Hi, we need our own six-rotor camera drone with a two-axis camera gimbal, sold with its hand transmitter. The customers are integrators who build inspection kits for roofs, bridges and solar farms. They fit their own camera and sell the set on, so one aircraft has to suit many cameras. Plan for 200 a year. I'd like it to cost about €2,000 to make, with batteries and transmitter.

Their cameras weigh up to 1 kg and measure up to 120 mm wide and 90 mm high, with 25 mm behind the tripod socket (1/4-20 thread). They balance differently, so the mount has to adjust without new parts. The camera must look from 15° above the horizon to straight down, and stay level while the aircraft banks 15°. I don't want landing gear in the picture when it looks straight ahead. We promise ten minutes of hover with the 1 kg camera. Take-off mass must stay below 5 kg. For the van shelf, keep it within 1.2 m across the turning propellers and 400 mm high.

It flies outdoors in dry weather up to 40 °C, with dust and the odd drop of rain from above, and lands on grass and gravel. A 4 g landing with the camera on must not bend anything. On flat ground the camera mount should always stay 20 mm clear. Users repair these on site, so a broken arm or leg must change with hand tools and no soldering. And the pilot has to see which end is the front.

**Design reasoning**

**What the brief comes down to**

The pieces and wires add up to about 3.6 kg, so it takes off at 4.6 kg. Ten minutes calls for larger packs, which would make that about 4.9 kg. A 4 g landing then puts 4.9 × 9.81 × 4 = 192 N into the feet. The other hard numbers are ten minutes of hover, a camera that clears its surroundings through roll and tilt, and the price.

**Lift and endurance**

1. *Motor circle 700 mm, 305 mm propellers.* Neighbouring motors stand 350 mm apart, which leaves 45 mm between tips. A 600 mm circle would put them 300 mm apart and the propellers would overlap. The swept circle is 700 + 305 = 1,005 mm.
2. *Bought 770 rpm/V outrunners, driving directly.* I allow 740 W for hovering at 4.0 kg, or 123 W per motor. At 75 % efficiency and 5,500 rpm that is 0.16 N m. At 4.6 kg it becomes 740 × 1.15^1.5 = 913 W and 0.18 N m, against 0.2 N m continuous and 0.35 N m peak.
3. *Two 14.8 V, 5 Ah packs in parallel.* They hold 148 Wh. Using 85 % gives 148 × 0.85 / 913 = 0.138 h, or 8.3 minutes. One pack saves 0.5 kg but gives only about five minutes.

**A frame that takes the landing**

4. *Five legs.* A sixth leg would stand in the forward picture, so the front arm has none. Each of the two legs nearest the front then carries 5/18 of the load, or 53.4 N at 4 g.
5. *Arms of 12 × 12 × 1 mm 6061-T6 square tube.* The foot stands 422 mm out and the outer hub bolt 74 mm, so the arm sees 53.4 × 348 = 18.6 N m. The section through the bolt's 3.5 mm holes has a modulus of 114 mm³, which gives 163 MPa against about 240 MPa yield. A 10 mm tube with the same wall has 70 mm³ there and would see about 266 MPa. Carbon tube costs more. Square tube also lies flat between plates without clamps.
6. *Two 2 mm hub plates with the arms between them.* Three printed blocks hold the plates apart, so an arm slides straight outward and the boards stay in place. One arm is red and points to the rear.
7. *Phenolic laminate for the plates.* Carbon plate is stiffer, but each aircraft has ten laminate pieces, and the price aim decides.
8. *Moulded ladder legs in PA6-GF30.* At 1,000 a year, one plain two-part mould pays. Two bolts and an aluminium saddle hold each leg to its arm.

**Holding somebody else's camera level**

9. *Roll axis behind the camera, 5 mm above the tilt axis.* With the roll bearing 100 mm above the camera, a 15° roll would need 9.81 × 0.1 × sin 15° = 0.25 N m just to hold it, and would swing the camera sideways. At 5 mm it needs 0.013 N m. The price is a post and a boom that reach over the camera.
10. *Hobby servos.* Direct-drive gimbal motors are smoother, but servos suit the price.
    - Roll: a 1 N m servo with an 18 mm arm works a 30 mm lever, ideally 1.67 N m near level. The camera screw uses the nearest of five holes 12 mm apart, so a camera whose socket is up to 30 mm off its middle sits at most 6 mm off centre, which needs 0.06 N m. A dowel in the roll shaft's flange runs in a slot of the post strip and stops the roll at 18° either way, so the gimbal can't slump farther without power.
    - Tilt: a 0.4 N m servo drives through 20 and 80 teeth, ideally 1.6 N m, and its play is divided by four. The 120° of travel takes 480° at the servo, so the servo turns on and on, and a potentiometer on the pivot reads the angle. A dowel in a slot gives hard stops.
11. *Balance.* Slots in the tray's cheeks bring the camera's centre towards the tilt axis in 5 mm steps, along one slanted line. A pin on each pivot sets both sides alike. The whole gimbal slides 25 mm either way to balance the aircraft.
12. *Roll shaft 8 mm, stainless steel.* The yoke, tray and camera weigh about 1.2 kg and hang 93 mm ahead of the first bearing. At 4 g that is 4.4 N m, or 87 MPa.
13. *Eight rubber balls between gimbal and frame.* About 1.5 kg hangs on them, an average of 1.8 N each against a rating of 10 N. Washers on four posts catch the gimbal after 4 mm if a ball lets go.

**Current and signals**

14. *One round distribution board carries six 30 A controllers on soldered pins.* Separate controllers in the arms would need long power leads and more plugs. Hover draws 913 / 14.8 = 62 A. The peak is about 170 A, or 85 A through each 90 A pack plug.
15. *Motor wires run inside the arms,* past nylon sleeves on the bolts, to a keyed plug over each controller. Gimbal leads are tied to the front posts and then hang in loose loops. The servos have their own 5 V supply, so a blocked one can't pull down the flight electronics.
16. *A clear dome over the boards,* open below, keeps rain from above off them.

**How it is made at 200 a year**

- Laminate plates: routed, with rounded inside corners for the cutter.
- Arms: sawn tube, drilled, slotted, anodised.
- Legs: injection moulded with 1° draft. Bolt holes are drilled afterwards, so the mould needs no slides.
- Dome: PETG, vacuum-formed. The sloping skirt and round corners let it leave the mould, and the tool is cheap at this number.
- Dome blocks: printed in PA12.
- Yoke arms, levers, post strip: laser-cut aluminium, machined where they must fit.
- Bearing block and yoke bar: milled. Roll shaft and pivot hubs: turned.
- Tilt gears: hobbed, a brass pinion on an acetal sector.
- Bought: motors, propellers, servos, bearings, packs, receiver, transmitter and fasteners.

**Assembly and repair**

1. Fit sleeves and motor to each arm, draw the wires through and fit the plug.
2. Bolt both hub plates to the dome blocks. Slide in and bolt the arms, then add posts and legs.
3. Solder the controllers to the distribution board on the bench. Mount it and stack the other boards above.
4. Hang the battery plate, then the finished gimbal. Fit the catch washers and tie the leads.
5. Balance the gimbal with a camera fitted, and check each motor's direction from a bench supply.
6. Fit dome and propellers, strap in the packs, and plug them in last.

To change an arm, take off the dome and the packs, pull the motor plug and undo the two hub bolts. The spare comes with motor, wires and plug fitted; the propeller and leg are moved over to it, and on three arms the lamp. A leg comes off with two bolts.

**Check against the brief**

- Camera size: met. A 120 mm wide body must sit within 7 mm of centre, since there are 134 mm between the screw heads. For sockets up to 30 mm off the body's middle, the tray's five screw holes leave 6 mm at most, where three holes 16 mm apart would leave 14 mm. In the highest tray setting, the largest camera's rear top corner swings at √(40.4² + 64.3²) = 76 mm. Roll adds about 8 mm, and the boom is arched at 97 mm.
- Balance without new parts: missed for some cameras. A camera whose centre lies off the slots' slanted line stays out of balance by 0.1 N m for each 10 mm, which the tilt servo has to hold. The camera screw's holes must become fore-and-aft slots, their length to be worked out against the boom, the yoke bar and the tray's front edge, which is only 12 mm ahead of the holes.
- View: met. Tilt is 20° up to 100° down, and control stops 2° short of each end. Roll is ±18° with the same 2° kept free, which leaves 16° for the 15° bank. Above the horizon, the front propeller comes into the picture with most lenses; the buyer has yet to say whether that will do.
- No landing gear straight ahead: met for lenses up to about 120° wide. The two front legs stand just outside that.
- Ten minutes: missed. It flies 8.3 minutes by calculation at 4.6 kg, which calls for packs of at least 6.7 Ah: with them, at 4.9 kg, it would draw 740 × 1.225^1.5 = 1,003 W. They would stand about 29 mm high, so the receiver and the battery lead, both about 26 mm above the battery plate, must move. Where to is still to be worked out.
- Below 5 kg: about 4.6 kg by adding up pieces and wires, and about 4.94 kg with the larger packs. That leaves 60 g for all other changes listed here; beyond that, mass must be saved elsewhere. To be weighed.
- Size: met, 1,005 mm across and 383 mm high.
- 4 g landing: the arm holds by calculation even at 4.9 kg, if all five feet land together, and takes a set above about 5.9 g. On gravel, two feet may take it all: 96 × 348 / 114 = 293 MPa, which bends the arm. It needs a stronger section, still to be worked out. Legs, hub and gimbal are to be drop-tested at that mass.
- 20 mm ground clearance: met by calculation, with 58 mm when the gimbal is level at the lowest tray setting. Without power it can slump to its stops, at full roll and tilted up. On legs that only suit a level gimbal, the worst corner would then reach 10 mm below ground, so they are 10 + 20 + 5 for sag = 35 mm longer, with the feet no farther out. That sag is a guess and leaves under 1 mm to spare: it must be measured at 4.9 kg, and the legs lengthened if it is more.
- 40 °C: to be tested at 4.9 kg, where the motors hover at 0.16 × 4.9 / 4.0 = 0.20 N m, all of their continuous torque. They must be stronger, unless their maker confirms that load at 40 °C. The dome has no vents, and I estimate the controllers at about 90 °C at 4.0 kg. At 4.9 kg they carry 1.36 times the current, and resistive heat grows with its square, which makes it 40 + 50 × 1.36² = 132 °C. Common FR4 softens at about 130 °C, so they need heat sinks or sheltered vents in the dome.
- Dust and drops of rain: to be tested. The dome covers the boards, but motors, servos, gimbal bearings and the packs' ends and plugs are in the open. Their seals and covers are still to be specified.
- Site repair: met with made-up spare arms.
- Front and back visible: red rear arm and lamps, to be tested in flight.
- Cost: not costed; every piece must be priced before release. Phenolic plates, plain tube, hobby servos and the formed dome serve it.

Two more points stay open. Tilt runs at only about 80°/s, so the aircraft must be flown gently; whether customers can work that way is to be asked. The packs have no fuse, because a blown main fuse would drop the aircraft, and their plugs are the only main switch. A short could set them alight, so each pack needs its own slow fuse: if one blows, the other pack still carries the hover, 68 A through its 90 A plug. The fuse's rating and its place in the leads are to be worked out with the larger packs. The model below doesn't have the larger packs, the fuses, the stronger arms, the controllers' cooling, the seals and covers or the tray's fore-and-aft slots yet, and all of them must be in it before release.

design.py (build123d, millimetres) builds the pieces and their assembly, and ends with product, the parts list, where each made piece names the folder of its shop programs. Its other words: bodies: what moves as one, the first standing still; joins: how the copies of a body hold; joints: a tree, each at 0 in the pose drawn; stops: copies that meet at the end of a range; loops: pins that close a linkage; couples: gears, screws, belts and cables; cables: drawn only; order: each copy with the way it comes from, and how far; show: about six seconds of the product at work; beside: lies by the product; in_place: wound, tied or threaded where it sits; yearly: how many are made in a year; spec: the ratings, loads, sizes and flows of such a product; drives: what moves each axis; tools: tool points with their payload; balances: it walks, flies, swims or balances; tolerances: datums, sizes and fits that matter, by piece. Part 1 of 3:

FILE: design.py
"""Six-rotor camera aircraft with a two-axis servo gimbal, and the transmitter that flies it.

The camera looks to -y, along the arm that has no leg; the red arm points to +y.
"""

import functools
import math

from build123d import *


# ---------------------------------------------------------------- sizes

M3_CLEAR = 3.3
PLATE = 2  # laminate of hub, hanger and tray
DECK = 3  # laminate of battery and damper plates
PCB = 1.6
WASHER, WIDE_WASHER = 0.5, 0.8  # ISO 7089 and ISO 7093 M3
PRESS = 0.01  # interference of a bearing in its seat
SLIDE, BOND = 0.01, 0.03  # a journal is this much under its bearing's bore: dry, or with retaining compound

# Arms and hub
ROTOR_R = 350
ARM_ANGLES = (30, 90, 150, 210, 270, 330)
RED_ANGLE, FRONT_ANGLE = 90, 270
ARM_Z, TUBE, TUBE_WALL = 295, 12, 1
ARM_FROM, ARM_TO = 34, 371  # the inner end stays clear of the stack screws' heads
ARM_TOP, ARM_UNDER = ARM_Z + TUBE / 2, ARM_Z - TUBE / 2
HUB_BOLTS = (40, 74)
WIRE_SLOT_R, WIRE_SLOT_L, WIRE_SLOT_W, LINER_T = 324, 15, 7, 0.4  # lined with edge strip
MOUTH_BREAK = 0.3  # chamfer inside the arm's inner end, where the motor's wires leave it
ACCESS_D = 6  # lets an M3 head and its key through
HUB_APOTHEM, HUB_CORNER = 72, 10
HUB_WINDOW_R, HUB_WINDOW_D, HUB_EYE_D = 49, 24, 46
HUB_TOP, HUB_UNDER = ARM_TOP + PLATE, ARM_UNDER - PLATE
GUARD_D, GUARD_BORE = 3.5, 3.05  # a nylon sleeve keeps the motor's wires off each bolt that crosses an arm
PHASE_D = 1.8  # 16 AWG, thin wall
HUB_NUT_D, HUB_NUT_H, HUB_NUT_HOLE = 5.6, 1.5, 4.2  # broaching nuts in the upper plate

# Legs: the middle lines of the rails run from the head down to the floor
LEG_BOLTS = (263, 305)
SADDLE_L, SADDLE_W, SADDLE_H, SADDLE_WALL = 53, 15, 10, 1.4
SADDLE_GAP, SADDLE_SILL = 31, 4  # between its ears
LEG_T, LEG_DRAFT, RAIL, RUNG = 10, 1, 3, 1.8
LEG_TOP = ARM_UNDER - SADDLE_WALL
LEG_BAR, LUG_W, LUG_H = 3, 11, 11
TRAP_W, TRAP_H, TRAP_FLOOR, TRAP_DRAFT = 5.55, 5.6, 3.25, 0.5  # the floor stops the nut under its bolt
INNER_RAIL, OUTER_RAIL = (267, 419), (294, 425)  # radius at the head, at the floor
RUNG_Z = (235, 193, 152, 112, 73, 37)
BRACES = ((247, 267), (205, 222), (162, 177), (122, 134), (83, 93))  # height on the inner rail, on the outer rail
FOOT_WEB = 2
LEG_CORES, LEG_CORE_D = ((269.6, 280), (298.8, 283.2)), 2.4  # keep the lugs' roots from sinking

# Motor, bought: outrunner, 12 slots, 14 poles, 770 rpm/V; heights from the arm's top face
BASE_FOOT_D, BASE_D, BASE_H = 30, 33, 6
MOUNT_LONG, MOUNT_SHORT = 25, 19  # M3 pattern of the 35 mm motor class
BASE_VENT_R, BASE_VENT_D = 11, 6
POST_D, POST_TOP, COLLAR_D, RUNNING = 12, 27, 14, 0.1  # bearing tube; its two ball bearings aren't drawn
STATOR_D, STATOR_Z, STATOR_H, SLOTS, POLES, AIR_GAP = 28, 9, 15, 12, 14, 0.3
BELL_D, BELL_BORE, BELL_Z, BELL_TOP = 35, 33, 7, 29
CAP_Z, CAP_RIM, CAP_CONE, CAP_TOP, BOSS_D = POST_TOP + RUNNING, 29.5, 31.5, 36.5, 21
CAP_VENT_R, CAP_VENT_D, CAP_VENTS = 13.3, 4.5, 6
SHAFT_D, SHAFT_FROM, SHAFT_TO = 4, 0.3, 39
CLIP_D, CLIP_T, CLIP_ROOM = 7, 0.6, 2.5
ADAPTER_R, ADAPTER_CLEAR, ADAPTER_CBORE, ADAPTER_SINK, ADAPTER_SOCKET = 7, 2.7, 4.8, 2.6, 3
KNURLS, KNURL_DEEP = 18, 0.3  # they bite into the propeller's hub
PROP_SEAT, STUD_TOP, STUD_D, STUD_PITCH, STUD_THREAD = 41.5, 56.5, 5, 0.8, 10
CAP_NUT_H, CAP_NUT_THREAD, CAP_NUT_BORE = 10, 6, 8  # DIN 986 M5; the nylon ring ends the thread

# Propeller, bought: 12 x 4.5 inch; from the axis to the tip at even steps, chord, thickness, blade angle
PROP_D, PROP_HUB_D, PROP_HUB_H, PROP_BORE, PROP_EDGE = 305, 12, 7, 5.05, 0.3
BLADE = ((9, 3.4, 0), (12, 3.4, 19), (19, 3.1, 30), (26, 2.7, 25.5), (29.5, 2.5, 19.5), (30.5, 2.3, 16), (30, 2.2, 13.5),
         (28.5, 2, 11.5), (26, 1.9, 10), (23, 1.7, 9), (19, 1.5, 8), (14, 1.3, 7.4), (6, 1.1, 6.8))
PROP_STOPPED = (94, -14, 124, -26, -19, 5)
CLOCKWISE = (30, 150, 270)  # seen from above

# Dome: six flats; height, distance of a flat from the axis
DOME = ((281, 80), (303, 78.7), (359, 51), (381, 13), (383, 3))
DOME_WALL, DOME_CORNER, DOME_BLEND, DOME_NOTCH, DOME_HOLE = 0.9, 16, 14, 13, 3.5
DOME_SCATTER = 0.04  # the drawn wall may be this much thicker under a screw head
DOME_BLOCK_ANGLES = (60, 180, 300)
DOME_BLOCK_W, DOME_BLOCK_FROM, DOME_BOLT_R, DOME_BOLT_Y = 20, 62, 66.5, 6.5
SKIRT_DRAFT = math.degrees(math.atan((DOME[0][1] - DOME[1][1]) / (DOME[1][0] - DOME[0][0])))
SKIRT_R = DOME[0][1] - (ARM_Z - DOME[0][0]) * math.tan(math.radians(SKIRT_DRAFT))  # outside, at the screws

# Board stack, on the 45 mm square of flight controllers
STACK, STACK_BOARD, STACK_HOLE = 45, 54, 3.2
STACK_XY = [(x * STACK / 2, y * STACK / 2) for x in (-1, 1) for y in (-1, 1)]
LIFTS, STACK_STUD = (6, 12, 8, 15, 10), 6  # two standoffs, rubber mount, two standoffs
POWER_Z = HUB_TOP + LIFTS[0]
FLIGHT_Z = POWER_Z + PCB + LIFTS[1] + LIFTS[2]
NAV_Z = FLIGHT_Z + PCB + LIFTS[3]
GPS_Z = NAV_Z + PCB + LIFTS[4]
POWER_D, POWER_EYE_D, POWER_PASS_R, POWER_PASS_D = 134, 44, 57, 10
INLET_ANGLE, INLET_R, INLET_HOLE = 60, (55, 41), 4.8  # plus, minus
LAMP_PADS = {30: (0, 44), 210: (240, 48), 270: (300, 48)}  # arm: angle and radius of its lamp's socket, under the board
FEED_SOCKET = (120, 58)  # angle, radius
ESC_R, ESC_L, ESC_W, ESC_LIFT = 51, 42, 26, 2.5
ESC_Z = POWER_Z + PCB + ESC_LIFT
ESC_POWER = ((16.5, 9), (16.5, -9))  # plus, minus; y points away from the hub
ESC_BUS = ((-18.5, 1.27), (-18.5, -1.27), (-18.5, -3.81))  # data, clock, address
ESC_PHASES = ((-9, 0), (-1, 0), (7, 0))
POWER_PIN_D, POWER_PIN_HOLE, BUS_HOLE, PHASE_HOLE = 2, 2.2, 1, 1.8
GAP_PAD, GAP_PAD_Y = (22, 8), 6  # leads the bridges' heat into the distribution board
MOTOR_PLUG_SIZE, MOTOR_PLUG_Z, MOTOR_PLUG_PITCH = (18, 12, 5.2), ESC_Z + 21, 3.5  # MR30, mated, upright over its controller
FLIGHT_SOCKETS = {"roll": (0, 10), "pot": (0, 0), "shutter": (0, -10), "tilt": (180, -10), "radio": (180, 10), "feed": (90, -8), "nav": (90, 8)}  # edge, offset
NAV_SOCKETS = {"flight": (90, 8), "gps": (90, -8)}

# Packs and the decks under the hub
PACK_L, PACK_W, PACK_H, PACK_Y = 255, 45, 22, 22
DECK_POST, DECK_POST_ANGLES = 40, (30, 150, 210, 330)
BATTERY_Z = HUB_UNDER - DECK_POST - DECK
PACK_Z = BATTERY_Z + DECK
BATTERY_W, BATTERY_FROM, BATTERY_TO = 140, -74, 98
STRAP_Y, STRAP_W, STRAP_T = (-56, 56), 20, 1.5
DAMPER_Y = 18  # over the centre of mass of gimbal and camera
ISOLATOR_AT, ISOLATOR_NECK, ISOLATOR_H = 55, 7, 13
ISOLATOR_XY = [(x * ISOLATOR_AT, DAMPER_Y + y * ISOLATOR_AT / 3) for x in (-1, 1) for y in (-3, -1, 1, 3)]
CATCH_POST, CATCH_HOLE, CATCH_D, CATCH_T = 20, 10, 15, 1  # posts hang free through the damper plate; their washers catch it after 4 mm
CATCH_XY = [(x * ISOLATOR_AT, DAMPER_Y + y * ISOLATOR_AT / 3) for x in (-1, 1) for y in (-2, 2)]
TIE_W, TIE_T, POST_TIE_Z = 2.5, 0.9, 267
TRUNK_D, BRANCH_D, TRUNK_AT, TRUNK_TIE = 6.8, 5.5, (57, 86), 15  # the battery lead is tied down on the plate
DAMPER_Z, DAMPER_W, TRIM = BATTERY_Z - ISOLATOR_H - DECK, 130, 50
RECEIVER, RECEIVER_Y = (46, 21, 14), -57

# Standard servo: case, ears and 25-tooth spline; heights from the ears' underside
SERVO_L, SERVO_W, SERVO_UP, SERVO_DOWN, SERVO_AXIS = 40.4, 20, 10, 26.7, 10.1
EAR_L, EAR_T, EAR_PITCH, EAR_ACROSS = 54.5, 2.5, 49.5, 10
SERVO_MID = SERVO_AXIS - SERVO_L / 2
EAR_XY = [(SERVO_MID + x * EAR_PITCH / 2, y * EAR_ACROSS / 2) for x in (-1, 1) for y in (-1, 1)]
SPLINE_D, SPLINE_ROOT, SPLINE_TEETH, SPLINE_FROM, SPLINE_TO, SPLINE_PLAY = 5.9, 5.4, 25, 12, 15.4, 0.03
SPLINE_SOCKET, SPLINE_WEB = 2.8, 1.2  # the screw clamps the web of arm or pinion on the spline's end
SOCKET_Z = SPLINE_TO - SPLINE_SOCKET

# Hanger and roll drive
ROLL_Z, ROLL_RANGE, ROLL_NOW = 116, 18, 18
ROLL_BEARING = (8, 16, 5, 10.6, 10.7)  # 688: bore, outside, width, inner ring's outside, outer ring's inside
ROLL_SEAT, ROLL_SHOULDER = ROLL_BEARING[1] - PRESS, 10.5
HANGER_GAP, HANGER_Y, HANGER_DEPTH, HANGER_FOOT = 20.5, 85, 27, 87
HANGER_BACK = HANGER_Y + HANGER_DEPTH
ROLL_SERVO_UP = 50  # its output above the roll axis
BLOCK_UNDER, BLOCK_OVER, BLOCK_BORE = 10, 19, 13.5
BLOCK_BOLT_Y, BLOCK_BOLT_Z = 5, 10.5
BLOCK_TAP_Z = ROLL_SERVO_UP + SERVO_MID - EAR_PITCH / 2
CROSS_T, CROSS_H, CROSS_TAP, CROSS_BOLT = 8, 12, 2.6, -2.8
PIP_D, PIP_L, PIP_HOLE = 3, 1.5, 3.1  # keeps a cross block from turning on its bolt
NOTCH_W, NOTCH_H = 4, 3  # lets the roll servo's lead pass
STRIP_W, STRIP_T, STRIP_TOP = 20, 2, 201
STRIP_SCREW_Z = (96, ROLL_Z + BLOCK_TAP_Z, 195)
HANG_Y = (-8, 28)
NOSE_BOLT = (-55, 202)
ARCH_R, ARCH_FROM, ARCH_TO = 97, -62, 45  # the boom's underside, round the tilt axis
LEVER_R, HORN_R, LINK_L, LINK_W, LINK_T, LEVER_T = 30, 18, 51, 9, 3, SPLINE_SOCKET + SPLINE_WEB
LINK_HOLE, LINK_PLAY = 4.05, 0.5  # on its shoulder screws
LEVER_Y = HANGER_BACK + SOCKET_Z
ROLL_FLATS, END_PLAY = 6, 0.1
ROLL_STOP_R, ROLL_STOP_D, ROLL_STOP_L, ROLL_STOP_SLOT = 9, 3, 6, 3.4  # a dowel in the roll shaft's flange runs in a slot of the post strip
SLEEVE_BORE, SLEEVE_L = 8.1, SOCKET_Z - END_PLAY

# Yoke and tilt drive; heights from the roll axis
TILT_Y, TILT_DROP, TILT_UP, TILT_DOWN = -8, 5, 20, 100
TILT_BEARING = (6, 13, 5, 8.2, 8.3)  # 686
TILT_SEAT = TILT_BEARING[1] - PRESS
STOP_R, STOP_D, STOP_L, STOP_SLOT = 18, 4, 14, 4.6  # a dowel over the far pivot runs in a slot of the sector
STOP_HOLE = STOP_D - 2 * PRESS
BAR_Y, BAR_W, BAR_H, BAR_SCREW = 72, 12, 8, 3
BAR_CBORE, BAR_SINK = 5.8, 4  # no head stands in the camera's way
YOKE_HALF, YOKE_T, EYE_D, EYE_LIP_D = 80, 6, 21, 11
WINDOW_PLAY, WINDOW_R = 0.1, 2  # the window's long sides set the gears' centre distance
YOKE_END_H, REGISTER, REGISTER_PLAY, REGISTER_R = 13, 1, 0.1, 3.2  # the bar's ends sit in grooves of the arms
BAR_HALF, BAR_TIE_X = YOKE_HALF + REGISTER, 45
HUB_D, HUB_T, HUB_SCREW_R, SHOULDER_D, PILOT_L = 24, 3, 8, 8, 2
STUB_D, STUB_FLAT, STUB_L = 4, 0.5, 6  # D shaft of the potentiometer
POT_D, POT_H, POT_EAR = 20, 6, (15, 1)
MODULE, PINION_TEETH, SECTOR_TEETH, BACKLASH = 0.8, 20, 80, 0.1
GEAR_CENTRES = MODULE * (PINION_TEETH + SECTOR_TEETH) / 2
SECTOR_T, SECTOR_SPAN, PINION_T, PINION_RECESS = 5, (-4, 26), 4.8, 6.5  # span: first and last tooth

# Tray; from the tilt axis
CAMERA_W = 134
CHEEK_GAP = CAMERA_W + 4  # the hubs' screw heads stand inside
TRAY_Y, TRAY_W, TRAY_Z = 30, 36, -43
TRAY_SET = 0.5  # each corner bar slides this far either way, to set the pivots' end play
CHEEK_R, CHEEK_SLANT, CHEEK_SLOT, CHEEK_LOWER = 15, -55, 20, 5  # of the slot, this much lowers the tray
INDEX_D, INDEX_L, INDEX_PITCH = 3.1, 1.5, 5  # each hub's pin stands in one of a row of holes, which keeps both pivots on one axis
DRIVE_R, DRIVE_D, DRIVE_L, DRIVE_HOLE = 2 * INDEX_PITCH, 3, 6, 2.95  # a dowel, pressed into the sector, stands in that row too and turns the tray
CORNER_W, CORNER_H, CORNER_SIDE, CORNER_TOP = 8, 6, 13, 6
CAMERA_PITCH, CAMERA_SCREW_D, CAMERA_HOLE, PAD_L, PAD_T = 12, 6.35, 6.6, 110, 2  # 1/4-20 UNC
CAMERA_ROW = -6  # of the screw's holes, from the tray's middle

# Transmitter
TX_AT, TX_FACING, TX_DEPTH = (723, -174, 0), 37, 55
TX_STICK, TX_KEYPAD, TX_DISPLAY = (58, 100), (65, 23), (65, 32, 24)
TX_KNOBS = ((-13.5, 141), (13.5, 141), (-58, 143))
TX_TOGGLES = ((-74, 140), (57, 143), (73, 140))
TX_SEAM, TX_PARTING = 0.8, 26

UP = (Align.CENTER, Align.CENTER, Align.MIN)
DOWN = (Align.CENTER, Align.CENTER, Align.MAX)


# ---------------------------------------------------------------- shared outlines

def polar(r, angle):
    return r * math.cos(math.radians(angle)), r * math.sin(math.radians(angle))


def outline(points, radius=0):
    """A face through the points, with rounded corners."""
    face = Face(Wire.make_polygon(points))
    face = face if face.normal_at().Z > 0 else -face
    return face.fillet_2d(radius, face.vertices()) if radius else face


def turned(points):
    """Half a section, as (radius, height), to revolve about Z."""
    return Plane.XZ * outline(points)


def lever(big, small, length):
    """Two circles, of these diameters, with their tangents."""
    a = math.degrees(math.acos((big - small) / 2 / length))
    (x0, y0), (x1, y1) = polar(big / 2, a), polar(small / 2, a)
    return Face(Wire([Edge.make_three_point_arc((x0, y0), (-big / 2, 0), (x0, -y0)), Edge.make_line((x0, -y0), (length + x1, -y1)),
                      Edge.make_three_point_arc((length + x1, -y1), (length + small / 2, 0), (length + x1, y1)), Edge.make_line((length + x1, y1), (x0, y0))]))


def spline_points(play=0):
    """The 25-tooth servo spline."""
    return [polar(((SPLINE_D, SPLINE_ROOT)[k % 2] + play) / 2, 180 * k / SPLINE_TEETH) for k in range(2 * SPLINE_TEETH)]


def gear_edges(teeth, first, last):
    """Involute teeth of 20 degrees, from the gap before the first to the gap after the last."""
    pitch = MODULE * teeth / 2
    base, tip, root = pitch * math.cos(math.radians(20)), pitch + MODULE, pitch - 1.25 * MODULE
    involute = lambda r: math.tan(a := math.acos(min(base / r, 1))) - a
    half = lambda r: math.degrees((math.pi * MODULE - BACKLASH) / 4 / pitch + involute(pitch) - involute(r))
    edges, step = [], 360 / teeth
    for k in range(first, last + 1):
        at = lambda r, side: polar(r, k * step + side * half(r))
        edges += [Edge.make_line(polar(root, (k - 0.5) * step), at(root, -1)), Edge.make_three_point_arc(at(root, -1), at(pitch, -1), at(tip, -1)),
                  Edge.make_line(at(tip, -1), at(tip, 1)), Edge.make_three_point_arc(at(tip, 1), at(pitch, 1), at(root, 1)),
                  Edge.make_line(at(root, 1), polar(root, (k + 0.5) * step))]
    return edges


# ---------------------------------------------------------------- frame

POST_XY = [polar(HUB_BOLTS[1], a) for a in DECK_POST_ANGLES]
ARM_BOLT_XY = [polar(r, a) for r in HUB_BOLTS for a in ARM_ANGLES if polar(r, a) not in POST_XY]
HUB_BOLT_XY = ARM_BOLT_XY + [tuple((Rot(0, 0, a) * Pos(DOME_BOLT_R, y)).position)[:2] for a in DOME_BLOCK_ANGLES for y in (-DOME_BOLT_Y, DOME_BOLT_Y)]


def hub_plate(bolt_hole, stack_hole):
    with BuildPart() as plate:
        with BuildSketch() as sketch:
            RegularPolygon(HUB_APOTHEM, 6, major_radius=False, rotation=30)
            fillet(sketch.vertices(), HUB_CORNER)
            Circle(HUB_EYE_D / 2, mode=Mode.SUBTRACT)
            with PolarLocations(HUB_WINDOW_R, 6):
                Circle(HUB_WINDOW_D / 2, mode=Mode.SUBTRACT)
        extrude(amount=PLATE)
        with Locations(*HUB_BOLT_XY):
            Hole(bolt_hole / 2)
        with Locations(*POST_XY):
            Hole(M3_CLEAR / 2)
        with Locations(*STACK_XY):
            Hole(stack_hole / 2)
    return plate.part


def make_upper_hub_plate():
    return hub_plate(HUB_NUT_HOLE, M3_CLEAR)


def make_lower_hub_plate():
    return hub_plate(M3_CLEAR, ACCESS_D)


def make_arm():
    """x counts from the aircraft's axis."""
    motor_screws = [(ROTOR_R + side * MOUNT_LONG / 2, 0) for side in (-1, 1)]
    with BuildPart() as arm:
        with BuildSketch(Plane.YZ.offset(ARM_FROM)):
            Rectangle(TUBE, TUBE)
            Rectangle(TUBE - 2 * TUBE_WALL, TUBE - 2 * TUBE_WALL, mode=Mode.SUBTRACT)
        extrude(amount=ARM_TO - ARM_FROM)
        chamfer(arm.faces().sort_by(Axis.X)[0].inner_wires()[0].edges(), MOUTH_BREAK)
        with Locations(*[(r, 0) for r in HUB_BOLTS + LEG_BOLTS]):
            Hole(GUARD_D / 2)
        with Locations(*motor_screws):
            Hole(M3_CLEAR / 2)
        with BuildSketch():  # in the lower wall only
            with Locations(*motor_screws):
                Circle(ACCESS_D / 2)
            with Locations((WIRE_SLOT_R, 0)):
                SlotOverall(WIRE_SLOT_L, WIRE_SLOT_W)
        extrude(amount=-TUBE, mode=Mode.SUBTRACT)
    return arm.part


def make_leg_saddle():
    with BuildPart() as saddle:
        Box(SADDLE_L, SADDLE_W, SADDLE_H, align=UP)
        with Locations((0, 0, SADDLE_WALL)):
            Box(SADDLE_L, SADDLE_W - 2 * SADDLE_WALL, SADDLE_H, align=UP, mode=Mode.SUBTRACT)
        with Locations((0, 0, SADDLE_SILL)):
            Box(SADDLE_GAP, SADDLE_W, SADDLE_H, align=UP, mode=Mode.SUBTRACT)
        with GridLocations(LEG_BOLTS[1] - LEG_BOLTS[0], 0, 2, 1):
            Hole(M3_CLEAR / 2)
    return saddle.part


def rail_at(rail, z, side=0):
    """A point on a rail's middle line, or on its outer (1) or inner (-1) flank."""
    lean = (rail[1] - rail[0]) / LEG_TOP
    return rail[1] - lean * z + side * RAIL / 2 * math.hypot(1, lean), z


def nut_traps():
    """Pockets in the leg's lugs, open to one side."""
    floors = [Pos(x, LEG_TOP - LEG_BAR - TRAP_H / 2, -TRAP_FLOOR) * Face.make_rect(TRAP_W, TRAP_H) for x in LEG_BOLTS]
    with BuildPart() as traps:
        for floor in floors:
            extrude(floor, LEG_T, taper=-TRAP_DRAFT)
    return traps.part


def leg_blank():
    """The leg as moulded, lying flat: x counts from the aircraft's axis, y is the aircraft's z."""
    (near, far), low, bar = LEG_BOLTS, LEG_TOP - LUG_H, LEG_TOP - LEG_BAR
    rim = outline([(near - LUG_W / 2, LEG_TOP), (near - LUG_W / 2, low), rail_at(INNER_RAIL, low, -1), rail_at(INNER_RAIL, 0, -1), rail_at(OUTER_RAIL, 0, 1),
                   rail_at(OUTER_RAIL, low, 1), (far + LUG_W / 2, low), (far + LUG_W / 2, LEG_TOP)], 1)
    bars = sorted([(z, z, RUNG / 2) for z in RUNG_Z] + [(a, b, RUNG * 0.8) for a, b in BRACES], reverse=True)
    bars = [(bar, bar, 0), *bars, (LEG_BAR, LEG_BAR, 0)]
    windows = [outline([rail_at(INNER_RAIL, a[0] - a[2], 1), rail_at(INNER_RAIL, b[0] + b[2], 1), rail_at(OUTER_RAIL, b[1] + b[2], -1), rail_at(OUTER_RAIL, a[1] - a[2], -1)], 0.8)
               for a, b in zip(bars, bars[1:])]
    traps = nut_traps()
    cores = [Pos(*spot) * Face(Wire.make_circle(LEG_CORE_D / 2)) for spot in LEG_CORES]
    with BuildPart() as leg:
        extrude(rim, LEG_T / 2, taper=LEG_DRAFT)
        for window in windows[:-1] + cores:
            extrude(window, LEG_T / 2, taper=-LEG_DRAFT, mode=Mode.SUBTRACT)
        extrude(Pos(0, 0, FOOT_WEB / 2) * windows[-1], LEG_T / 2, taper=-LEG_DRAFT, mode=Mode.SUBTRACT)
        mirror(about=Plane.XY)
        add(traps, mode=Mode.SUBTRACT)
    return leg.part


def make_leg():
    blank = leg_blank()
    with BuildPart() as leg:
        add(blank)
        with Locations(*[Location((x, LEG_TOP, 0), (-90, 0, 0)) for x in LEG_BOLTS]):
            Hole(M3_CLEAR / 2, LEG_BAR + 1)
    return leg.part


@functools.cache
def dome_body(inset=0, longer=0):
    """The outside, or with an inset the room inside; its skirt may run on below the rim."""
    rim = Vector(DOME[0][1] + longer * math.tan(math.radians(SKIRT_DRAFT)), DOME[0][0] - longer)
    path = Wire.make_polygon([rim] + [Vector(a, z) for z, a in DOME[1:]], close=False)
    path = path.fillet_2d(DOME_BLEND, [v for v in path.vertices() if rim.Y < v.Y < DOME[-1][0]])

    def section(point, way):
        apothem, z = point.X - inset * abs(way.Y), point.Y - inset * abs(way.X) * (point != rim)
        return Pos(0, 0, z) * outline([polar(apothem / math.cos(math.radians(30)), a) for a in ARM_ANGLES], min(DOME_CORNER - inset, 0.75 * apothem))

    with BuildPart() as body:
        for edge in path.edges().sort_by(Axis.Y):
            spots = (0, 1) if edge.geom_type == GeomType.LINE else (0, 0.25, 0.5, 0.75, 1)
            loft([section(edge @ t, edge % t) for t in spots])
    return body.part


def dome_screw_at(angle):
    """On the skirt's outer face, z pointing out of it."""
    return Rot(0, 0, angle) * Pos(SKIRT_R, 0, ARM_Z) * Rot(0, 90 - SKIRT_DRAFT, 0)


def make_dome():
    outer, inner = dome_body(), dome_body(DOME_WALL)
    with BuildPart() as dome:
        add(outer)
        add(inner, mode=Mode.SUBTRACT)
        with Locations((0, 0, ARM_TOP + 0.5)), PolarLocations(DOME[0][1] + 10, 6, ARM_ANGLES[0]):  # notches over the arms
            Box(20, DOME_NOTCH, 30, align=DOWN, mode=Mode.SUBTRACT)
        with Locations(*[dome_screw_at(a) for a in DOME_BLOCK_ANGLES]):
            Cylinder(DOME_HOLE / 2, 6, mode=Mode.SUBTRACT)
    return dome.part


def make_dome_block():
    """x counts from the aircraft's axis, z from the arms' middle; its nose lies against the skirt."""
    nose, lean = SKIRT_R - DOME_WALL, TUBE / 2 * math.tan(math.radians(SKIRT_DRAFT))
    with BuildPart() as block:
        with BuildSketch(Plane.XZ):
            Polygon((DOME_BLOCK_FROM, -TUBE / 2), (nose + lean, -TUBE / 2), (nose - lean, TUBE / 2), (DOME_BLOCK_FROM, TUBE / 2), align=None)
        extrude(amount=DOME_BLOCK_W / 2, both=True)
        fillet(block.edges().filter_by(lambda e: abs(e.tangent_at().Z) > 0.9), 1.5)
        with Locations((DOME_BOLT_R, -DOME_BOLT_Y), (DOME_BOLT_R, DOME_BOLT_Y)):
            Hole(M3_CLEAR / 2 + 0.05)
        with Locations(Pos(0, 0, -ARM_Z) * dome_screw_at(0)):
            Hole(2.3 / 2, 20)  # pilot of a 2.9 thread-forming screw
    return block.part


def make_battery_plate():
    middle = (BATTERY_FROM + BATTERY_TO) / 2
    with BuildPart() as plate:
        with BuildSketch():
            with Locations((0, middle)):
                RectangleRounded(BATTERY_W, BATTERY_TO - BATTERY_FROM, 14)
            with Locations((0, sum(HANG_Y) / 2)), GridLocations(0, 50, 1, 3):  # a key reaches the gimbal's screws through these
                RectangleRounded(72, 40, 6, mode=Mode.SUBTRACT)
            with Locations(*[(side * (PACK_W + 1.5), y) for side in (-1, 1) for y in STRAP_Y]):
                SlotOverall(STRAP_W + 4, M3_CLEAR, rotation=90, mode=Mode.SUBTRACT)
        extrude(amount=DECK)
        with Locations(*POST_XY, *CATCH_XY):
            Hole(M3_CLEAR / 2)
        with Locations(TRUNK_AT), GridLocations(TRUNK_TIE + TIE_T, 0, 2, 1):
            Hole(M3_CLEAR / 2)
        with Locations(*ISOLATOR_XY):
            Hole(ISOLATOR_NECK / 2)
    return plate.part


def make_damper_plate():
    with BuildPart() as plate:
        with BuildSketch():
            with Locations((0, DAMPER_Y)):
                RectangleRounded(DAMPER_W, DAMPER_W, 8)
                with GridLocations(60, 50, 2, 2):
                    RectangleRounded(26, 38, 6, mode=Mode.SUBTRACT)
            with Locations(*[(side * EAR_ACROSS / 2, sum(HANG_Y) / 2) for side in (-1, 1)]):  # the gimbal slides here to balance the aircraft
                SlotCenterToCenter(HANG_Y[1] - HANG_Y[0] + TRIM, M3_CLEAR, rotation=90, mode=Mode.SUBTRACT)
        extrude(amount=DECK)
        with Locations(*ISOLATOR_XY):
            Hole(ISOLATOR_NECK / 2)
        with Locations(*CATCH_XY):
            Hole(CATCH_HOLE / 2)
    return plate.part


# ---------------------------------------------------------------- motor and propeller, as bought

BASE_TAPS = [(side * MOUNT_LONG / 2, 0) for side in (-1, 1)] + [(0, side * MOUNT_SHORT / 2) for side in (-1, 1)]
BASE_VENTS = [polar(BASE_VENT_R, 45 + 90 * k) for k in range(4)]
CAP_TAPS = [polar(ADAPTER_R, 120 * k) for k in range(3)]
CAP_VENT_XY = [polar(CAP_VENT_R, 30 + 360 * k / CAP_VENTS) for k in range(CAP_VENTS)]


def make_motor_base():
    bore, recess = SHAFT_D / 2 + RUNNING, CLIP_D / 2 + 1
    with BuildPart() as base:
        revolve(turned([(bore, POST_TOP), (POST_D / 2, POST_TOP), (POST_D / 2, STATOR_Z), (COLLAR_D / 2, STATOR_Z), (COLLAR_D / 2, BASE_H), (BASE_D / 2, BASE_H),
                        (BASE_D / 2, BASE_H - 1.5), (BASE_FOOT_D / 2, 0), (recess, 0), (recess, CLIP_ROOM), (bore, CLIP_ROOM)]), Axis.Z)
        with Locations(*BASE_TAPS):
            Hole(3 / 2)
        with Locations(*BASE_VENTS):
            Hole(BASE_VENT_D / 2)
    return base.part


def make_rotor_ring():
    with BuildPart() as ring:
        with BuildSketch(Plane.XY.offset(BELL_Z)):
            Circle(BELL_D / 2)
            Circle(BELL_BORE / 2, mode=Mode.SUBTRACT)
        extrude(amount=BELL_TOP - BELL_Z)
        chamfer(ring.edges().filter_by(GeomType.CIRCLE).group_by(SortBy.RADIUS)[0], 0.3)
    return ring.part


def make_rotor_cap():
    with BuildPart() as cap:
        revolve(turned([(SHAFT_D / 2, CAP_TOP), (BOSS_D / 2 - 0.3, CAP_TOP), (BOSS_D / 2, CAP_TOP - 0.3), (BOSS_D / 2, CAP_CONE), (BELL_D / 2, CAP_RIM), (BELL_D / 2, BELL_TOP),
                        (BELL_BORE / 2, BELL_TOP), (BELL_BORE / 2, CAP_Z), (SHAFT_D / 2, CAP_Z)]), Axis.Z)
        with Locations(*CAP_VENT_XY):
            Hole(CAP_VENT_D / 2)
        with Locations(*CAP_TAPS):
            Hole(2.5 / 2)
    return cap.part


def make_motor_shaft():
    """With its clip."""
    with BuildPart() as shaft:
        with Locations((0, 0, SHAFT_FROM)):
            Cylinder(SHAFT_D / 2, SHAFT_TO - SHAFT_FROM, align=UP)
        chamfer(shaft.edges().filter_by(GeomType.CIRCLE), 0.3)
        with Locations((0, 0, CLIP_ROOM - RUNNING)):
            Cylinder(CLIP_D / 2, CLIP_T, align=DOWN)
    return shaft.part


def make_propeller_adapter():
    with BuildPart() as adapter:
        revolve(turned([(0, STUD_TOP), (STUD_D / 2 - 0.6, STUD_TOP), (STUD_D / 2, STUD_TOP - 0.6), (STUD_D / 2, PROP_SEAT), (BOSS_D / 2 - 0.3, PROP_SEAT),
                        (BOSS_D / 2, PROP_SEAT - 0.3), (BOSS_D / 2, CAP_TOP), (0, CAP_TOP)]), Axis.Z)
        with Locations((0, 0, PROP_SEAT)), PolarLocations((STUD_D + PROP_HUB_D + 1) / 4, KNURLS, 180 / KNURLS):
            Box((PROP_HUB_D - STUD_D - 1) / 2, 0.5, KNURL_DEEP, align=DOWN, mode=Mode.SUBTRACT)
        with Locations((0, 0, CAP_TOP)):  # the shaft's end centres it
            Cylinder(SHAFT_D / 2, ADAPTER_SOCKET, align=UP, mode=Mode.SUBTRACT)
        with Locations(*[(x, y, PROP_SEAT) for x, y in CAP_TAPS]):
            Hole(ADAPTER_CLEAR / 2, PROP_SEAT - CAP_TOP)
            Hole(ADAPTER_CBORE / 2, ADAPTER_SINK)
    return adapter.part


def blade_stations(hand):
    """From tip to tip: x, half the width seen from above, thickness, slope of the chord, side of the leading edge."""
    steps = len(BLADE) - 1
    for k in range(-steps, steps + 1):
        chord, thick, angle = BLADE[abs(k)]
        lead = hand * (k > 0) - hand * (k < 0)
        yield PROP_D / 2 * k / steps, chord / 2 * math.cos(math.radians(angle)), thick, lead * math.tan(math.radians(angle)), lead


def propeller(hand):
    """Hand 1 turns anticlockwise. The section is oval at the root; outside it the nose is round, and the back runs out in a thin edge."""
    sections, steps = [], list(range(9))
    spots = [-math.cos(math.pi * k / steps[-1]) for k in steps]
    for x, half, thick, slope, lead in blade_stations(hand):
        belly = max(0.5 - abs(x) / 100, 0.2)
        behind = [(1 - lead * u) / 2 for u in spots]
        shape = [2.6 * math.sqrt(s) * (1 - s) for s in behind] if lead else [math.sqrt(1 - u * u) for u in spots]
        top = [Vector(x, u * half, u * half * slope + PROP_EDGE / 2 + (1 - belly) * (thick - PROP_EDGE) * s) for u, s in zip(spots, shape)]
        low = [Vector(x, u * half, u * half * slope - PROP_EDGE / 2 - belly * (thick - PROP_EDGE) * s) for u, s in zip(spots, shape)]
        sections.append(Wire([Edge.make_spline(top, parameters=steps), Edge.make_line(top[-1], low[-1]), Edge.make_spline(low[::-1], parameters=steps), Edge.make_line(low[0], top[0])]))
    blades = Solid.make_loft(sections)
    with BuildPart() as prop:
        with BuildSketch():
            Circle(PROP_HUB_D / 2)
        extrude(amount=PROP_HUB_H / 2, taper=1.5, both=True)
        add(blades)
        Hole(PROP_BORE / 2)
    return prop.part


def make_propeller_ccw():
    return propeller(1)


def make_propeller_cw():
    return propeller(-1)


def make_stator_stack():
    with BuildPart() as stack:
        with BuildSketch():
            Circle(STATOR_D / 2)
            Circle(STATOR_D / 2 - 0.9, mode=Mode.SUBTRACT)
            with PolarLocations(STATOR_D / 2, SLOTS, 180 / SLOTS):
                Rectangle(3, 1.6, mode=Mode.SUBTRACT)
            with PolarLocations(10.2, SLOTS):
                Rectangle(6.4, 2.2)
            Circle(POST_D / 2 + 1.6)
            Circle(POST_D / 2, mode=Mode.SUBTRACT)
        extrude(amount=STATOR_H)
    return stack.part


def make_stator_winding():
    coil = outline([(7.7, -1.9), (12.6, -3.1), (12.6, 3.1), (7.7, 1.9)])
    with BuildPart() as winding:
        for k in range(SLOTS):
            extrude(Rot(0, 0, 360 * k / SLOTS) * Pos(0, 0, -2) * coil, STATOR_H + 4)
        with PolarLocations(10.2, SLOTS):
            Box(6.4, 2.2, STATOR_H, align=UP, mode=Mode.SUBTRACT)
        with BuildSketch(Plane.XY.offset(-2)):  # the links from coil to coil
            Circle(9)
            Circle(7.8, mode=Mode.SUBTRACT)
        extrude(amount=1)
    return winding.part


def make_rotor_magnets():
    with BuildPart() as magnets:
        with BuildSketch():
            Circle(BELL_BORE / 2)
            Circle(STATOR_D / 2 + AIR_GAP, mode=Mode.SUBTRACT)
            with PolarLocations(STATOR_D / 2 + AIR_GAP, POLES):
                Rectangle(3.4, 1.3, mode=Mode.SUBTRACT)
        extrude(amount=CAP_Z - STATOR_Z)
    return magnets.part


# ---------------------------------------------------------------- boards

def esc_at(angle):
    return Rot(0, 0, angle - 90) * Pos(0, ESC_R)


def on_power_board(angle, xy):
    """Where a point of a speed controller lies on the distribution board."""
    return tuple((esc_at(angle) * Pos(*xy)).position)[:2]


def make_distribution_board():
    with BuildPart() as board:
        with BuildSketch():
            Circle(POWER_D / 2)
            Circle(POWER_EYE_D / 2, mode=Mode.SUBTRACT)
            with GridLocations(2 * POWER_PASS_R, 0, 2, 1):
                Circle(POWER_PASS_D / 2, mode=Mode.SUBTRACT)
        extrude(amount=PCB)
        for d, spots in ((STACK_HOLE, STACK_XY), (INLET_HOLE, [polar(r, INLET_ANGLE) for r in INLET_R]),
                         (POWER_PIN_HOLE, [on_power_board(a, p) for a in ARM_ANGLES for p in ESC_POWER]), (BUS_HOLE, [on_power_board(a, p) for a in ARM_ANGLES for p in ESC_BUS])):
            with Locations(*spots):
                Hole(d / 2)
    return board.part


def make_speed_controller():
    with BuildPart() as board:
        with BuildSketch():
            RectangleRounded(ESC_L, ESC_W, 1.5)
        extrude(amount=PCB)
        for d, spots in ((POWER_PIN_HOLE, ESC_POWER), (BUS_HOLE, ESC_BUS), (PHASE_HOLE, ESC_PHASES)):
            with Locations(*spots):
                Hole(d / 2)
    return board.part


def stack_board():
    with BuildPart() as board:
        with BuildSketch():
            RectangleRounded(STACK_BOARD, STACK_BOARD, 4)
        extrude(amount=PCB)
        with Locations(*STACK_XY):
            Hole(STACK_HOLE / 2)
    return board.part


def make_flight_board():
    return stack_board()


def make_navigation_board():
    return stack_board()


# ---------------------------------------------------------------- hanger and roll drive

def cross_blocks():
    """Where the five cross blocks stand; each has its two tapped holes along its own z."""
    forward = lambda y, z: Location(Plane((0, y, z - CROSS_TAP), x_dir=(1, 0, 0), z_dir=(0, -1, 0)))
    ear = Location(Plane((0, HANGER_BACK - CROSS_T / 2, ROLL_Z + BLOCK_TAP_Z + EAR_PITCH + CROSS_TAP), x_dir=(1, 0, 0), z_dir=(0, 1, 0)))
    top = DAMPER_Z - CROSS_T / 2
    return [forward(HANGER_Y + CROSS_T / 2, STRIP_SCREW_Z[0]), forward(HANGER_Y + CROSS_T / 2, STRIP_SCREW_Z[2]), ear,
            Pos(0, HANG_Y[0] + CROSS_TAP, top) * Rot(0, 0, 180), Pos(0, HANG_Y[1] - CROSS_TAP, top)]


def hanger_bolts():
    """y and z of the bolts that draw the hanger's sides together."""
    through_blocks = [tuple((place * Pos(0, CROSS_BOLT)).position)[1:] for place in cross_blocks()]
    return through_blocks + [(HANGER_Y + HANGER_DEPTH / 2 + side * BLOCK_BOLT_Y, ROLL_Z + BLOCK_BOLT_Z) for side in (-1, 1)] + [NOSE_BOLT]


def make_hanger_side():
    """x is the aircraft's y, y its z."""
    top, foot, middle, bolts = DAMPER_Z - 0.5, HANGER_FOOT - 7, HANGER_Y + HANGER_DEPTH / 2, hanger_bolts()
    pips = [tuple((place * Pos(0, -CROSS_BOLT)).position)[1:] for place in cross_blocks()]
    arch = [(y, ROLL_Z - TILT_DROP + math.sqrt(ARCH_R ** 2 - (y - TILT_Y) ** 2)) for y in (ARCH_FROM, TILT_Y, ARCH_TO)]
    with BuildPart() as side:
        with BuildSketch() as sketch:
            with BuildLine():
                Polyline(arch[2], (62, arch[2][1]), (HANGER_Y, 181), (HANGER_Y, foot), (HANGER_BACK, foot), (HANGER_BACK, 201), (96, 211), (42, 219), (33, top), (-13, top), (-22, 223),
                         (ARCH_FROM, 207), arch[0])
                ThreePointArc(*arch)
            make_face()
            fillet(sketch.vertices(), 4)
            with Locations((middle + 3, 97)):
                Circle(6, mode=Mode.SUBTRACT)
            with Locations((middle + 2, foot + 5)):
                SlotOverall(11, 4, mode=Mode.SUBTRACT)
            with Locations((middle - 2, 182)):  # for the servo's lead
                Circle(4.5, mode=Mode.SUBTRACT)
            with Locations((middle, 155)):
                RectangleRounded(13, 34, 3, mode=Mode.SUBTRACT)
            with Locations((-34, 211)):
                SlotOverall(22, 4.5, rotation=18, mode=Mode.SUBTRACT)
            with Locations((58, 205)):
                SlotOverall(34, 7, rotation=-5, mode=Mode.SUBTRACT)
        extrude(amount=PLATE)
        with Locations(*bolts):
            Hole(M3_CLEAR / 2)
        with Locations(*pips):
            Hole(PIP_HOLE / 2)
    return side.part


def make_cross_block():
    with BuildPart() as block:
        Box(HANGER_GAP, CROSS_H, CROSS_T)
        with Locations((0, -CROSS_BOLT)):
            Cylinder(PIP_D / 2, HANGER_GAP + 2 * PIP_L, rotation=(0, 90, 0))
        with Locations((0, (CROSS_H - NOTCH_H) / 2)):
            Box(NOTCH_W, NOTCH_H, CROSS_T, mode=Mode.SUBTRACT)
        with Locations((-EAR_ACROSS / 2, CROSS_TAP), (EAR_ACROSS / 2, CROSS_TAP)):
            Hole(3 / 2)
        with Locations(Location((0, CROSS_BOLT, 0), (0, 90, 0))):
            Hole(M3_CLEAR / 2)
    return block.part


def make_post_strip():
    """y is the aircraft's z."""
    slack = math.degrees((ROLL_STOP_SLOT - ROLL_STOP_D) / 2 / ROLL_STOP_R)
    stop_way = CenterArc((0, ROLL_Z), ROLL_STOP_R, 90 - ROLL_RANGE + slack, 2 * (ROLL_RANGE - slack))
    with BuildPart() as strip:
        with BuildSketch():
            with Locations((0, (HANGER_FOOT + STRIP_TOP) / 2)):
                RectangleRounded(STRIP_W, STRIP_TOP - HANGER_FOOT, 2)
            with Locations((0, ROLL_Z)):
                Circle(ROLL_SHOULDER / 2 + 0.5, mode=Mode.SUBTRACT)
            with Locations(*[(side * EAR_ACROSS / 2, z) for side in (-1, 1) for z in STRIP_SCREW_Z]):
                Circle(M3_CLEAR / 2, mode=Mode.SUBTRACT)
        extrude(amount=STRIP_T)
        with BuildSketch():
            SlotArc(stop_way, ROLL_STOP_SLOT)
        extrude(amount=STRIP_T, mode=Mode.SUBTRACT)
    return strip.part


def make_bearing_block():
    """The roll axis is z; y is up."""
    with BuildPart() as block:
        with Locations((0, (BLOCK_OVER - BLOCK_UNDER) / 2)):
            Box(HANGER_GAP, BLOCK_OVER + BLOCK_UNDER, HANGER_DEPTH)
        Hole(BLOCK_BORE / 2)
        for end in (Plane.XY, Plane.XY.rotated((0, 180, 0))):
            with Locations(end.offset(HANGER_DEPTH / 2)):
                CounterSinkHole(ROLL_SEAT / 2, ROLL_SEAT / 2 + 0.3, ROLL_BEARING[2], 90)
                with Locations((-EAR_ACROSS / 2, BLOCK_TAP_Z), (EAR_ACROSS / 2, BLOCK_TAP_Z)):
                    Hole(3 / 2, 7)
                    Hole(2.5 / 2, 9)
        with Locations(*[Location((0, BLOCK_BOLT_Z, side * BLOCK_BOLT_Y), (0, 90, 0)) for side in (-1, 1)]):
            Hole(M3_CLEAR / 2)
    return block.part


BAR_BACK = BAR_Y + BAR_W / 2
ROLL_PILOT_D = 5


def roll_shaft_section():
    """The outside from the lever's end to the pilot; z counts from the yoke bar's back."""
    journal, seat, end = (ROLL_BEARING[0] - SLIDE) / 2, HANGER_Y - BAR_BACK, LEVER_Y + LEVER_T - 0.2 - BAR_BACK
    pilot = ROLL_PILOT_D / 2 - 0.015
    return [(journal - 0.3, end), (journal, end - 0.3), (journal, seat), (ROLL_SHOULDER / 2, seat), (ROLL_SHOULDER / 2, HUB_T + 1), (HUB_D / 2, HUB_T + 1), (HUB_D / 2, 0),
            (pilot, 0), (pilot, 0.3 - PILOT_L), (pilot - 0.3, -PILOT_L)]


def make_roll_shaft():
    section = roll_shaft_section()
    end = section[0][1]
    with BuildPart() as shaft:
        revolve(turned([(0, end), *section, (0, -PILOT_L)]), Axis.Z)
        with Locations(*[(0, side * (ROLL_FLATS / 2 + 1), LEVER_Y - BAR_BACK) for side in (-1, 1)]):
            Box(10, 2, 10, align=UP, mode=Mode.SUBTRACT)
        with Locations((0, 0, end)):
            Hole(3 / 2, 7)
            Hole(2.5 / 2, 9)
        with GridLocations(2 * HUB_SCREW_R, 0, 2, 1):
            Hole(3 / 2)
        with Locations((0, ROLL_STOP_R)):
            Hole(ROLL_STOP_D / 2 - PRESS)
    return shaft.part


def make_roll_sleeve():
    return make_ring(SLEEVE_BORE, ROLL_SHOULDER, SLEEVE_L)


def make_roll_lever():
    blank = lever(15, 8, LEVER_R)
    with BuildPart() as arm:
        extrude(blank, LEVER_T)
        with BuildSketch():
            Circle(ROLL_BEARING[0] / 2 + 0.02)
            Rectangle(10, ROLL_FLATS + 0.04, mode=Mode.INTERSECT)
        extrude(amount=LEVER_T, mode=Mode.SUBTRACT)
        with Locations((LEVER_R, 0)):
            Hole(3 / 2)
    return arm.part


def make_servo_arm():
    blank, spline = lever(12, 8, HORN_R), outline(spline_points(SPLINE_PLAY))
    with BuildPart() as arm:
        extrude(blank, LEVER_T)
        extrude(spline, SPLINE_SOCKET, mode=Mode.SUBTRACT)
        Hole(M3_CLEAR / 2)
        with Locations((HORN_R, 0)):
            Hole(3 / 2)
    return arm.part


def make_roll_link():
    with BuildPart() as link:
        with BuildSketch():
            with Locations((LINK_L / 2, 0)):
                SlotCenterToCenter(LINK_L, LINK_W)
        extrude(amount=LINK_T)
        with Locations((0, 0), (LINK_L, 0)):
            Hole(LINK_HOLE / 2)
    return link.part


# ---------------------------------------------------------------- yoke, tilt drive and tray

def make_yoke_bar():
    with BuildPart() as bar:
        Box(2 * BAR_HALF, BAR_W, BAR_H)
        for side in (-1, 1):
            with Locations(*[Location((side * BAR_HALF, y, 0), (0, side * 90, 0)) for y in (-BAR_SCREW, BAR_SCREW)]):
                Hole(3 / 2, 7)
                Hole(2.5 / 2, 9)
        with Locations(Location((0, BAR_W / 2, 0), (-90, 0, 0))):
            Hole(ROLL_PILOT_D / 2, BAR_W)
            with GridLocations(2 * HUB_SCREW_R, 0, 2, 1):
                Hole(M3_CLEAR / 2, BAR_W)
        with Locations(Location((0, -BAR_W / 2, 0), (90, 0, 0))), GridLocations(2 * HUB_SCREW_R, 0, 2, 1):
            Hole(BAR_CBORE / 2, BAR_SINK)
    return bar.part


POT_SCREW = (TILT_Y + POT_EAR[0], POT_EAR[1] - TILT_DROP)
STOP_AT = (TILT_Y, STOP_R - TILT_DROP)
TILT_SERVO_Z = GEAR_CENTRES - TILT_DROP
TILT_EARS = [(TILT_Y - x, TILT_SERVO_Z + y) for x, y in EAR_XY]
BAR_SCREWS = [(BAR_Y + side * BAR_SCREW, 0) for side in (-1, 1)]


def servo_window(stock=0):
    return Pos(TILT_Y - SERVO_MID, TILT_SERVO_Z) * RectangleRounded(SERVO_L + WINDOW_R - 2 * stock, SERVO_W + WINDOW_PLAY - 2 * stock, WINDOW_R)


def yoke_arm_outline(servo, stock=0):
    """x is the aircraft's y and y its z, from the roll axis; the servo's window may keep stock for the mill."""
    back, front, sill, window = BAR_BACK + 1, BAR_Y - BAR_W, GEAR_CENTRES - 12, servo_window(stock)
    beam = outline([(TILT_Y, -TILT_DROP - 5), (front, -YOKE_END_H / 2), (back, -YOKE_END_H / 2), (back, YOKE_END_H / 2), (front, YOKE_END_H / 2), (TILT_Y, -TILT_DROP + 5)])
    with BuildSketch() as sketch:
        add(beam)
        with Locations((TILT_Y, -TILT_DROP)):
            Circle(EYE_D / 2)
            if servo:
                with Locations((-SERVO_MID, GEAR_CENTRES)):
                    Rectangle(EAR_L + 4, SERVO_W + 9)
                add(outline([(-5, 0), (5, 0), (5, sill), (-5, sill)]))
                add(outline([(31, 2), (37, 2), (35, sill), (29, sill)]))
        fillet(sketch.vertices(), 1.5)
        if servo:
            add(window, mode=Mode.SUBTRACT)
    return sketch.sketch


def register_outline():
    """The groove for the bar's end; it runs out at the arm's back."""
    return Pos(BAR_Y + BAR_W / 4, 0) * RectangleRounded(1.5 * BAR_W + 2 * REGISTER_R, BAR_H + REGISTER_PLAY, REGISTER_R)


def yoke_arm(servo, taps):
    """Bearing and bar go in from the tray's side: the top face of the far arm, the underside of the near one."""
    blank, groove = yoke_arm_outline(servo), Pos(0, 0, (YOKE_T - REGISTER) * servo) * register_outline()
    with BuildPart() as arm:
        extrude(blank, YOKE_T)
        extrude(groove, REGISTER, mode=Mode.SUBTRACT)
        with Locations(Location((TILT_Y, -TILT_DROP, YOKE_T * servo), (0 if servo else 180, 0, 0))):
            CounterSinkHole(TILT_SEAT / 2, TILT_SEAT / 2 + 0.3, TILT_BEARING[2], 90)
            Hole(EYE_LIP_D / 2, YOKE_T)
        with Locations(*BAR_SCREWS):
            Hole(M3_CLEAR / 2)
        with Locations(*taps):
            Hole(3 / 2)
        if servo:
            with Locations(STOP_AT):
                Hole(STOP_HOLE / 2)
    return arm.part


def make_near_yoke_arm():
    return yoke_arm(False, [POT_SCREW])


def make_far_yoke_arm():
    return yoke_arm(True, TILT_EARS)


HUB_X = CHEEK_GAP / 2 + PLATE + SECTOR_T


def pivot_hub_section():
    """The outside from the stub's end, past the pilot in sector or spacer, to the pin in the cheek; z counts from the flange's inner face."""
    journal, stub, pilot, pin = (TILT_BEARING[0] - BOND) / 2, STUB_D / 2, SHOULDER_D / 2 - 0.015, INDEX_D / 2 - 0.015
    seat, neck, tip = YOKE_HALF - HUB_X - END_PLAY, 0.5 - SECTOR_T, -SECTOR_T - INDEX_L
    step = seat + TILT_BEARING[2] + 0.5
    return [(stub - 0.3, step + STUB_L), (stub, step + STUB_L - 0.3), (stub, step), (journal - 0.3, step), (journal, step - 0.3), (journal, seat), (SHOULDER_D / 2, seat),
            (SHOULDER_D / 2, HUB_T), (HUB_D / 2, HUB_T), (HUB_D / 2, 0), (pilot, 0), (pilot, neck + 0.3), (pilot - 0.3, neck), (pin, neck), (pin, tip + 0.3), (pin - 0.3, tip)]


def make_pivot_hub():
    section = pivot_hub_section()
    end, tip = section[0][1], section[-1][1]
    with BuildPart() as hub:
        revolve(turned([(0, end), *section, (0, tip)]), Axis.Z)
        with Locations((0, STUB_D / 2 - STUB_FLAT + 1, end - STUB_L + 0.5)):
            Box(10, 2, 10, align=UP, mode=Mode.SUBTRACT)
        with GridLocations(2 * HUB_SCREW_R, 0, 2, 1):
            Hole(3 / 2)
    return hub.part


HUB_SCREWS = [polar(HUB_SCREW_R, CHEEK_SLANT + side * 90) for side in (-1, 1)]
DRIVE_AT = polar(-DRIVE_R, CHEEK_SLANT)

def sector_body(rim):
    """The sector inside a rim, toothed or plain, that runs anticlockwise."""
    start, end = rim[0].start_point(), rim[-1].end_point()
    a, b = (math.degrees(math.atan2(p.Y, p.X)) for p in (start, end))
    r = HUB_D / 2 + 1
    back = [Edge.make_line(end, polar(r, b + 62)), Edge.make_three_point_arc(polar(r, b + 62), polar(r, (a + b) / 2 + 180), polar(r, a - 62)), Edge.make_line(polar(r, a - 62), start)]
    slack = math.degrees((STOP_SLOT - STOP_D) / 2 / STOP_R)
    stop_way = CenterArc((0, 0), STOP_R, 90 - TILT_DOWN + slack, TILT_DOWN + TILT_UP - 2 * slack)
    with BuildPart() as sector:
        extrude(Face(Wire(rim + back)), SECTOR_T, dir=(0, 0, 1))
        with BuildSketch():
            SlotArc(stop_way, STOP_SLOT)
        extrude(amount=SECTOR_T, mode=Mode.SUBTRACT)
        Hole(SHOULDER_D / 2)
        with Locations(*HUB_SCREWS):
            Hole(M3_CLEAR / 2)
        with Locations(DRIVE_AT):
            Hole(DRIVE_HOLE / 2)
    return sector.part


def make_tilt_sector():
    return sector_body(gear_edges(SECTOR_TEETH, *SECTOR_SPAN))


def make_tilt_pinion():
    teeth, spline = Face(Wire(gear_edges(PINION_TEETH, 0, PINION_TEETH - 1))), outline(spline_points(SPLINE_PLAY))
    with BuildPart() as pinion:
        extrude(teeth, PINION_T, dir=(0, 0, 1))
        extrude(spline, SPLINE_SOCKET, mode=Mode.SUBTRACT)
        Hole(M3_CLEAR / 2)
        with Locations((0, 0, PINION_T)):
            Hole(PINION_RECESS / 2, PINION_T - SPLINE_SOCKET - SPLINE_WEB)
    return pinion.part


def make_hub_spacer():
    with BuildPart() as spacer:
        Cylinder(CHEEK_R - 1, SECTOR_T, align=UP)
        Hole(SHOULDER_D / 2)
        with Locations(*HUB_SCREWS):
            Hole(M3_CLEAR / 2)
    return spacer.part


CHEEK_SCREWS = [(TRAY_Y + side * CORNER_SIDE, TRAY_Z - CORNER_H / 2) for side in (-1, 1)]
TRAY_SCREWS = [(x * (CHEEK_GAP - CORNER_W) / 2, y * CORNER_TOP) for x in (-1, 1) for y in (-1, 1)]


def make_tray_cheek():
    """x is the aircraft's y and y its z, from the tilt axis. The slots bring the camera's centre of mass onto it: with its screws slack, the cheek springs off its pins."""
    front, back, low = TRAY_Y - TRAY_W / 2, TRAY_Y + TRAY_W / 2, TRAY_Z - CORNER_H
    along = lambda length: Vector(polar(length, CHEEK_SLANT))
    a, b, crown = (along(-CHEEK_LOWER) + Vector(polar(CHEEK_R, CHEEK_SLANT + turn)) for turn in (-90, 100, 180))
    with BuildPart() as cheek:
        with BuildSketch() as sketch:
            with BuildLine():
                Polyline(a, (front, TRAY_Z - 3), (front, low), (back, low), (back, TRAY_Z + 10), b)
                ThreePointArc(b, crown, a)
            make_face()
            fillet([v for v in sketch.vertices() if v.Y < TRAY_Z + 11], 2)
            with Locations(along(CHEEK_SLOT / 2 - CHEEK_LOWER)), Locations(*HUB_SCREWS):
                SlotCenterToCenter(CHEEK_SLOT, M3_CLEAR, rotation=CHEEK_SLANT, mode=Mode.SUBTRACT)
        extrude(amount=PLATE)
        with Locations(*[along(length - CHEEK_LOWER) for length in range(-DRIVE_R, CHEEK_SLOT + 1, INDEX_PITCH)]):
            Hole(INDEX_D / 2)
        with Locations(*CHEEK_SCREWS):
            Hole(M3_CLEAR / 2)
    return cheek.part


def make_corner_bar():
    with BuildPart() as bar:
        Box(CORNER_W, TRAY_W, CORNER_H)
        with GridLocations(0, 2 * CORNER_TOP, 1, 2):
            Hole(3 / 2)
        with Locations(*[Location((0, side * CORNER_SIDE, 0), (0, 90, 0)) for side in (-1, 1)]):
            Hole(3 / 2)
    return bar.part


def make_tray():
    with BuildPart() as tray:
        with BuildSketch():
            RectangleRounded(CHEEK_GAP - 2 * (TRAY_SET + 0.1), TRAY_W, 2)
            with Locations(*TRAY_SCREWS):
                SlotCenterToCenter(2 * TRAY_SET, M3_CLEAR, mode=Mode.SUBTRACT)
        extrude(amount=DECK)
        with Locations((0, CAMERA_ROW)), GridLocations(CAMERA_PITCH, 0, 5, 1):  # the screw goes in the one that suits the camera
            Hole(CAMERA_HOLE / 2)
    return tray.part


def make_camera_pad():
    with BuildPart() as pad:
        with BuildSketch():
            RectangleRounded(PAD_L, TRAY_W - 4, 3)
            with Locations((0, CAMERA_ROW)):
                SlotCenterToCenter(4 * CAMERA_PITCH, 12, mode=Mode.SUBTRACT)
        extrude(amount=PAD_T)
    return pad.part


# ---------------------------------------------------------------- standard parts

def make_ring(bore, outside, height):
    """A washer, shim, sleeve or bearing ring."""
    with BuildPart() as ring:
        Cylinder(outside / 2, height, align=UP)
        Hole(bore / 2)
    return ring.part


def make_screw(d, length, head_d, head_h, key, crown=0):
    """A socket screw; a button head has a crown."""
    with BuildPart() as screw:
        revolve(turned([(0, head_h), (head_d / 2 - max(crown, 0.25), head_h), (head_d / 2, 0.3 if crown else head_h - 0.25), (head_d / 2, 0), (d / 2, 0),
                        (d / 2, 0.35 - length), (d / 2 - 0.35, -length), (0, -length)]), Axis.Z)
        with BuildSketch(Plane.XY.offset(head_h)):
            RegularPolygon(key / 2, 6, major_radius=False)
        extrude(amount=-0.55 * head_h, mode=Mode.SUBTRACT)
    return screw.part


def make_cap_screw(length):
    return make_screw(3, length, 5.5, 3, 2.5)


def make_button_screw(length):
    return make_screw(3, length, 5.7, 1.65, 2, 1.3)
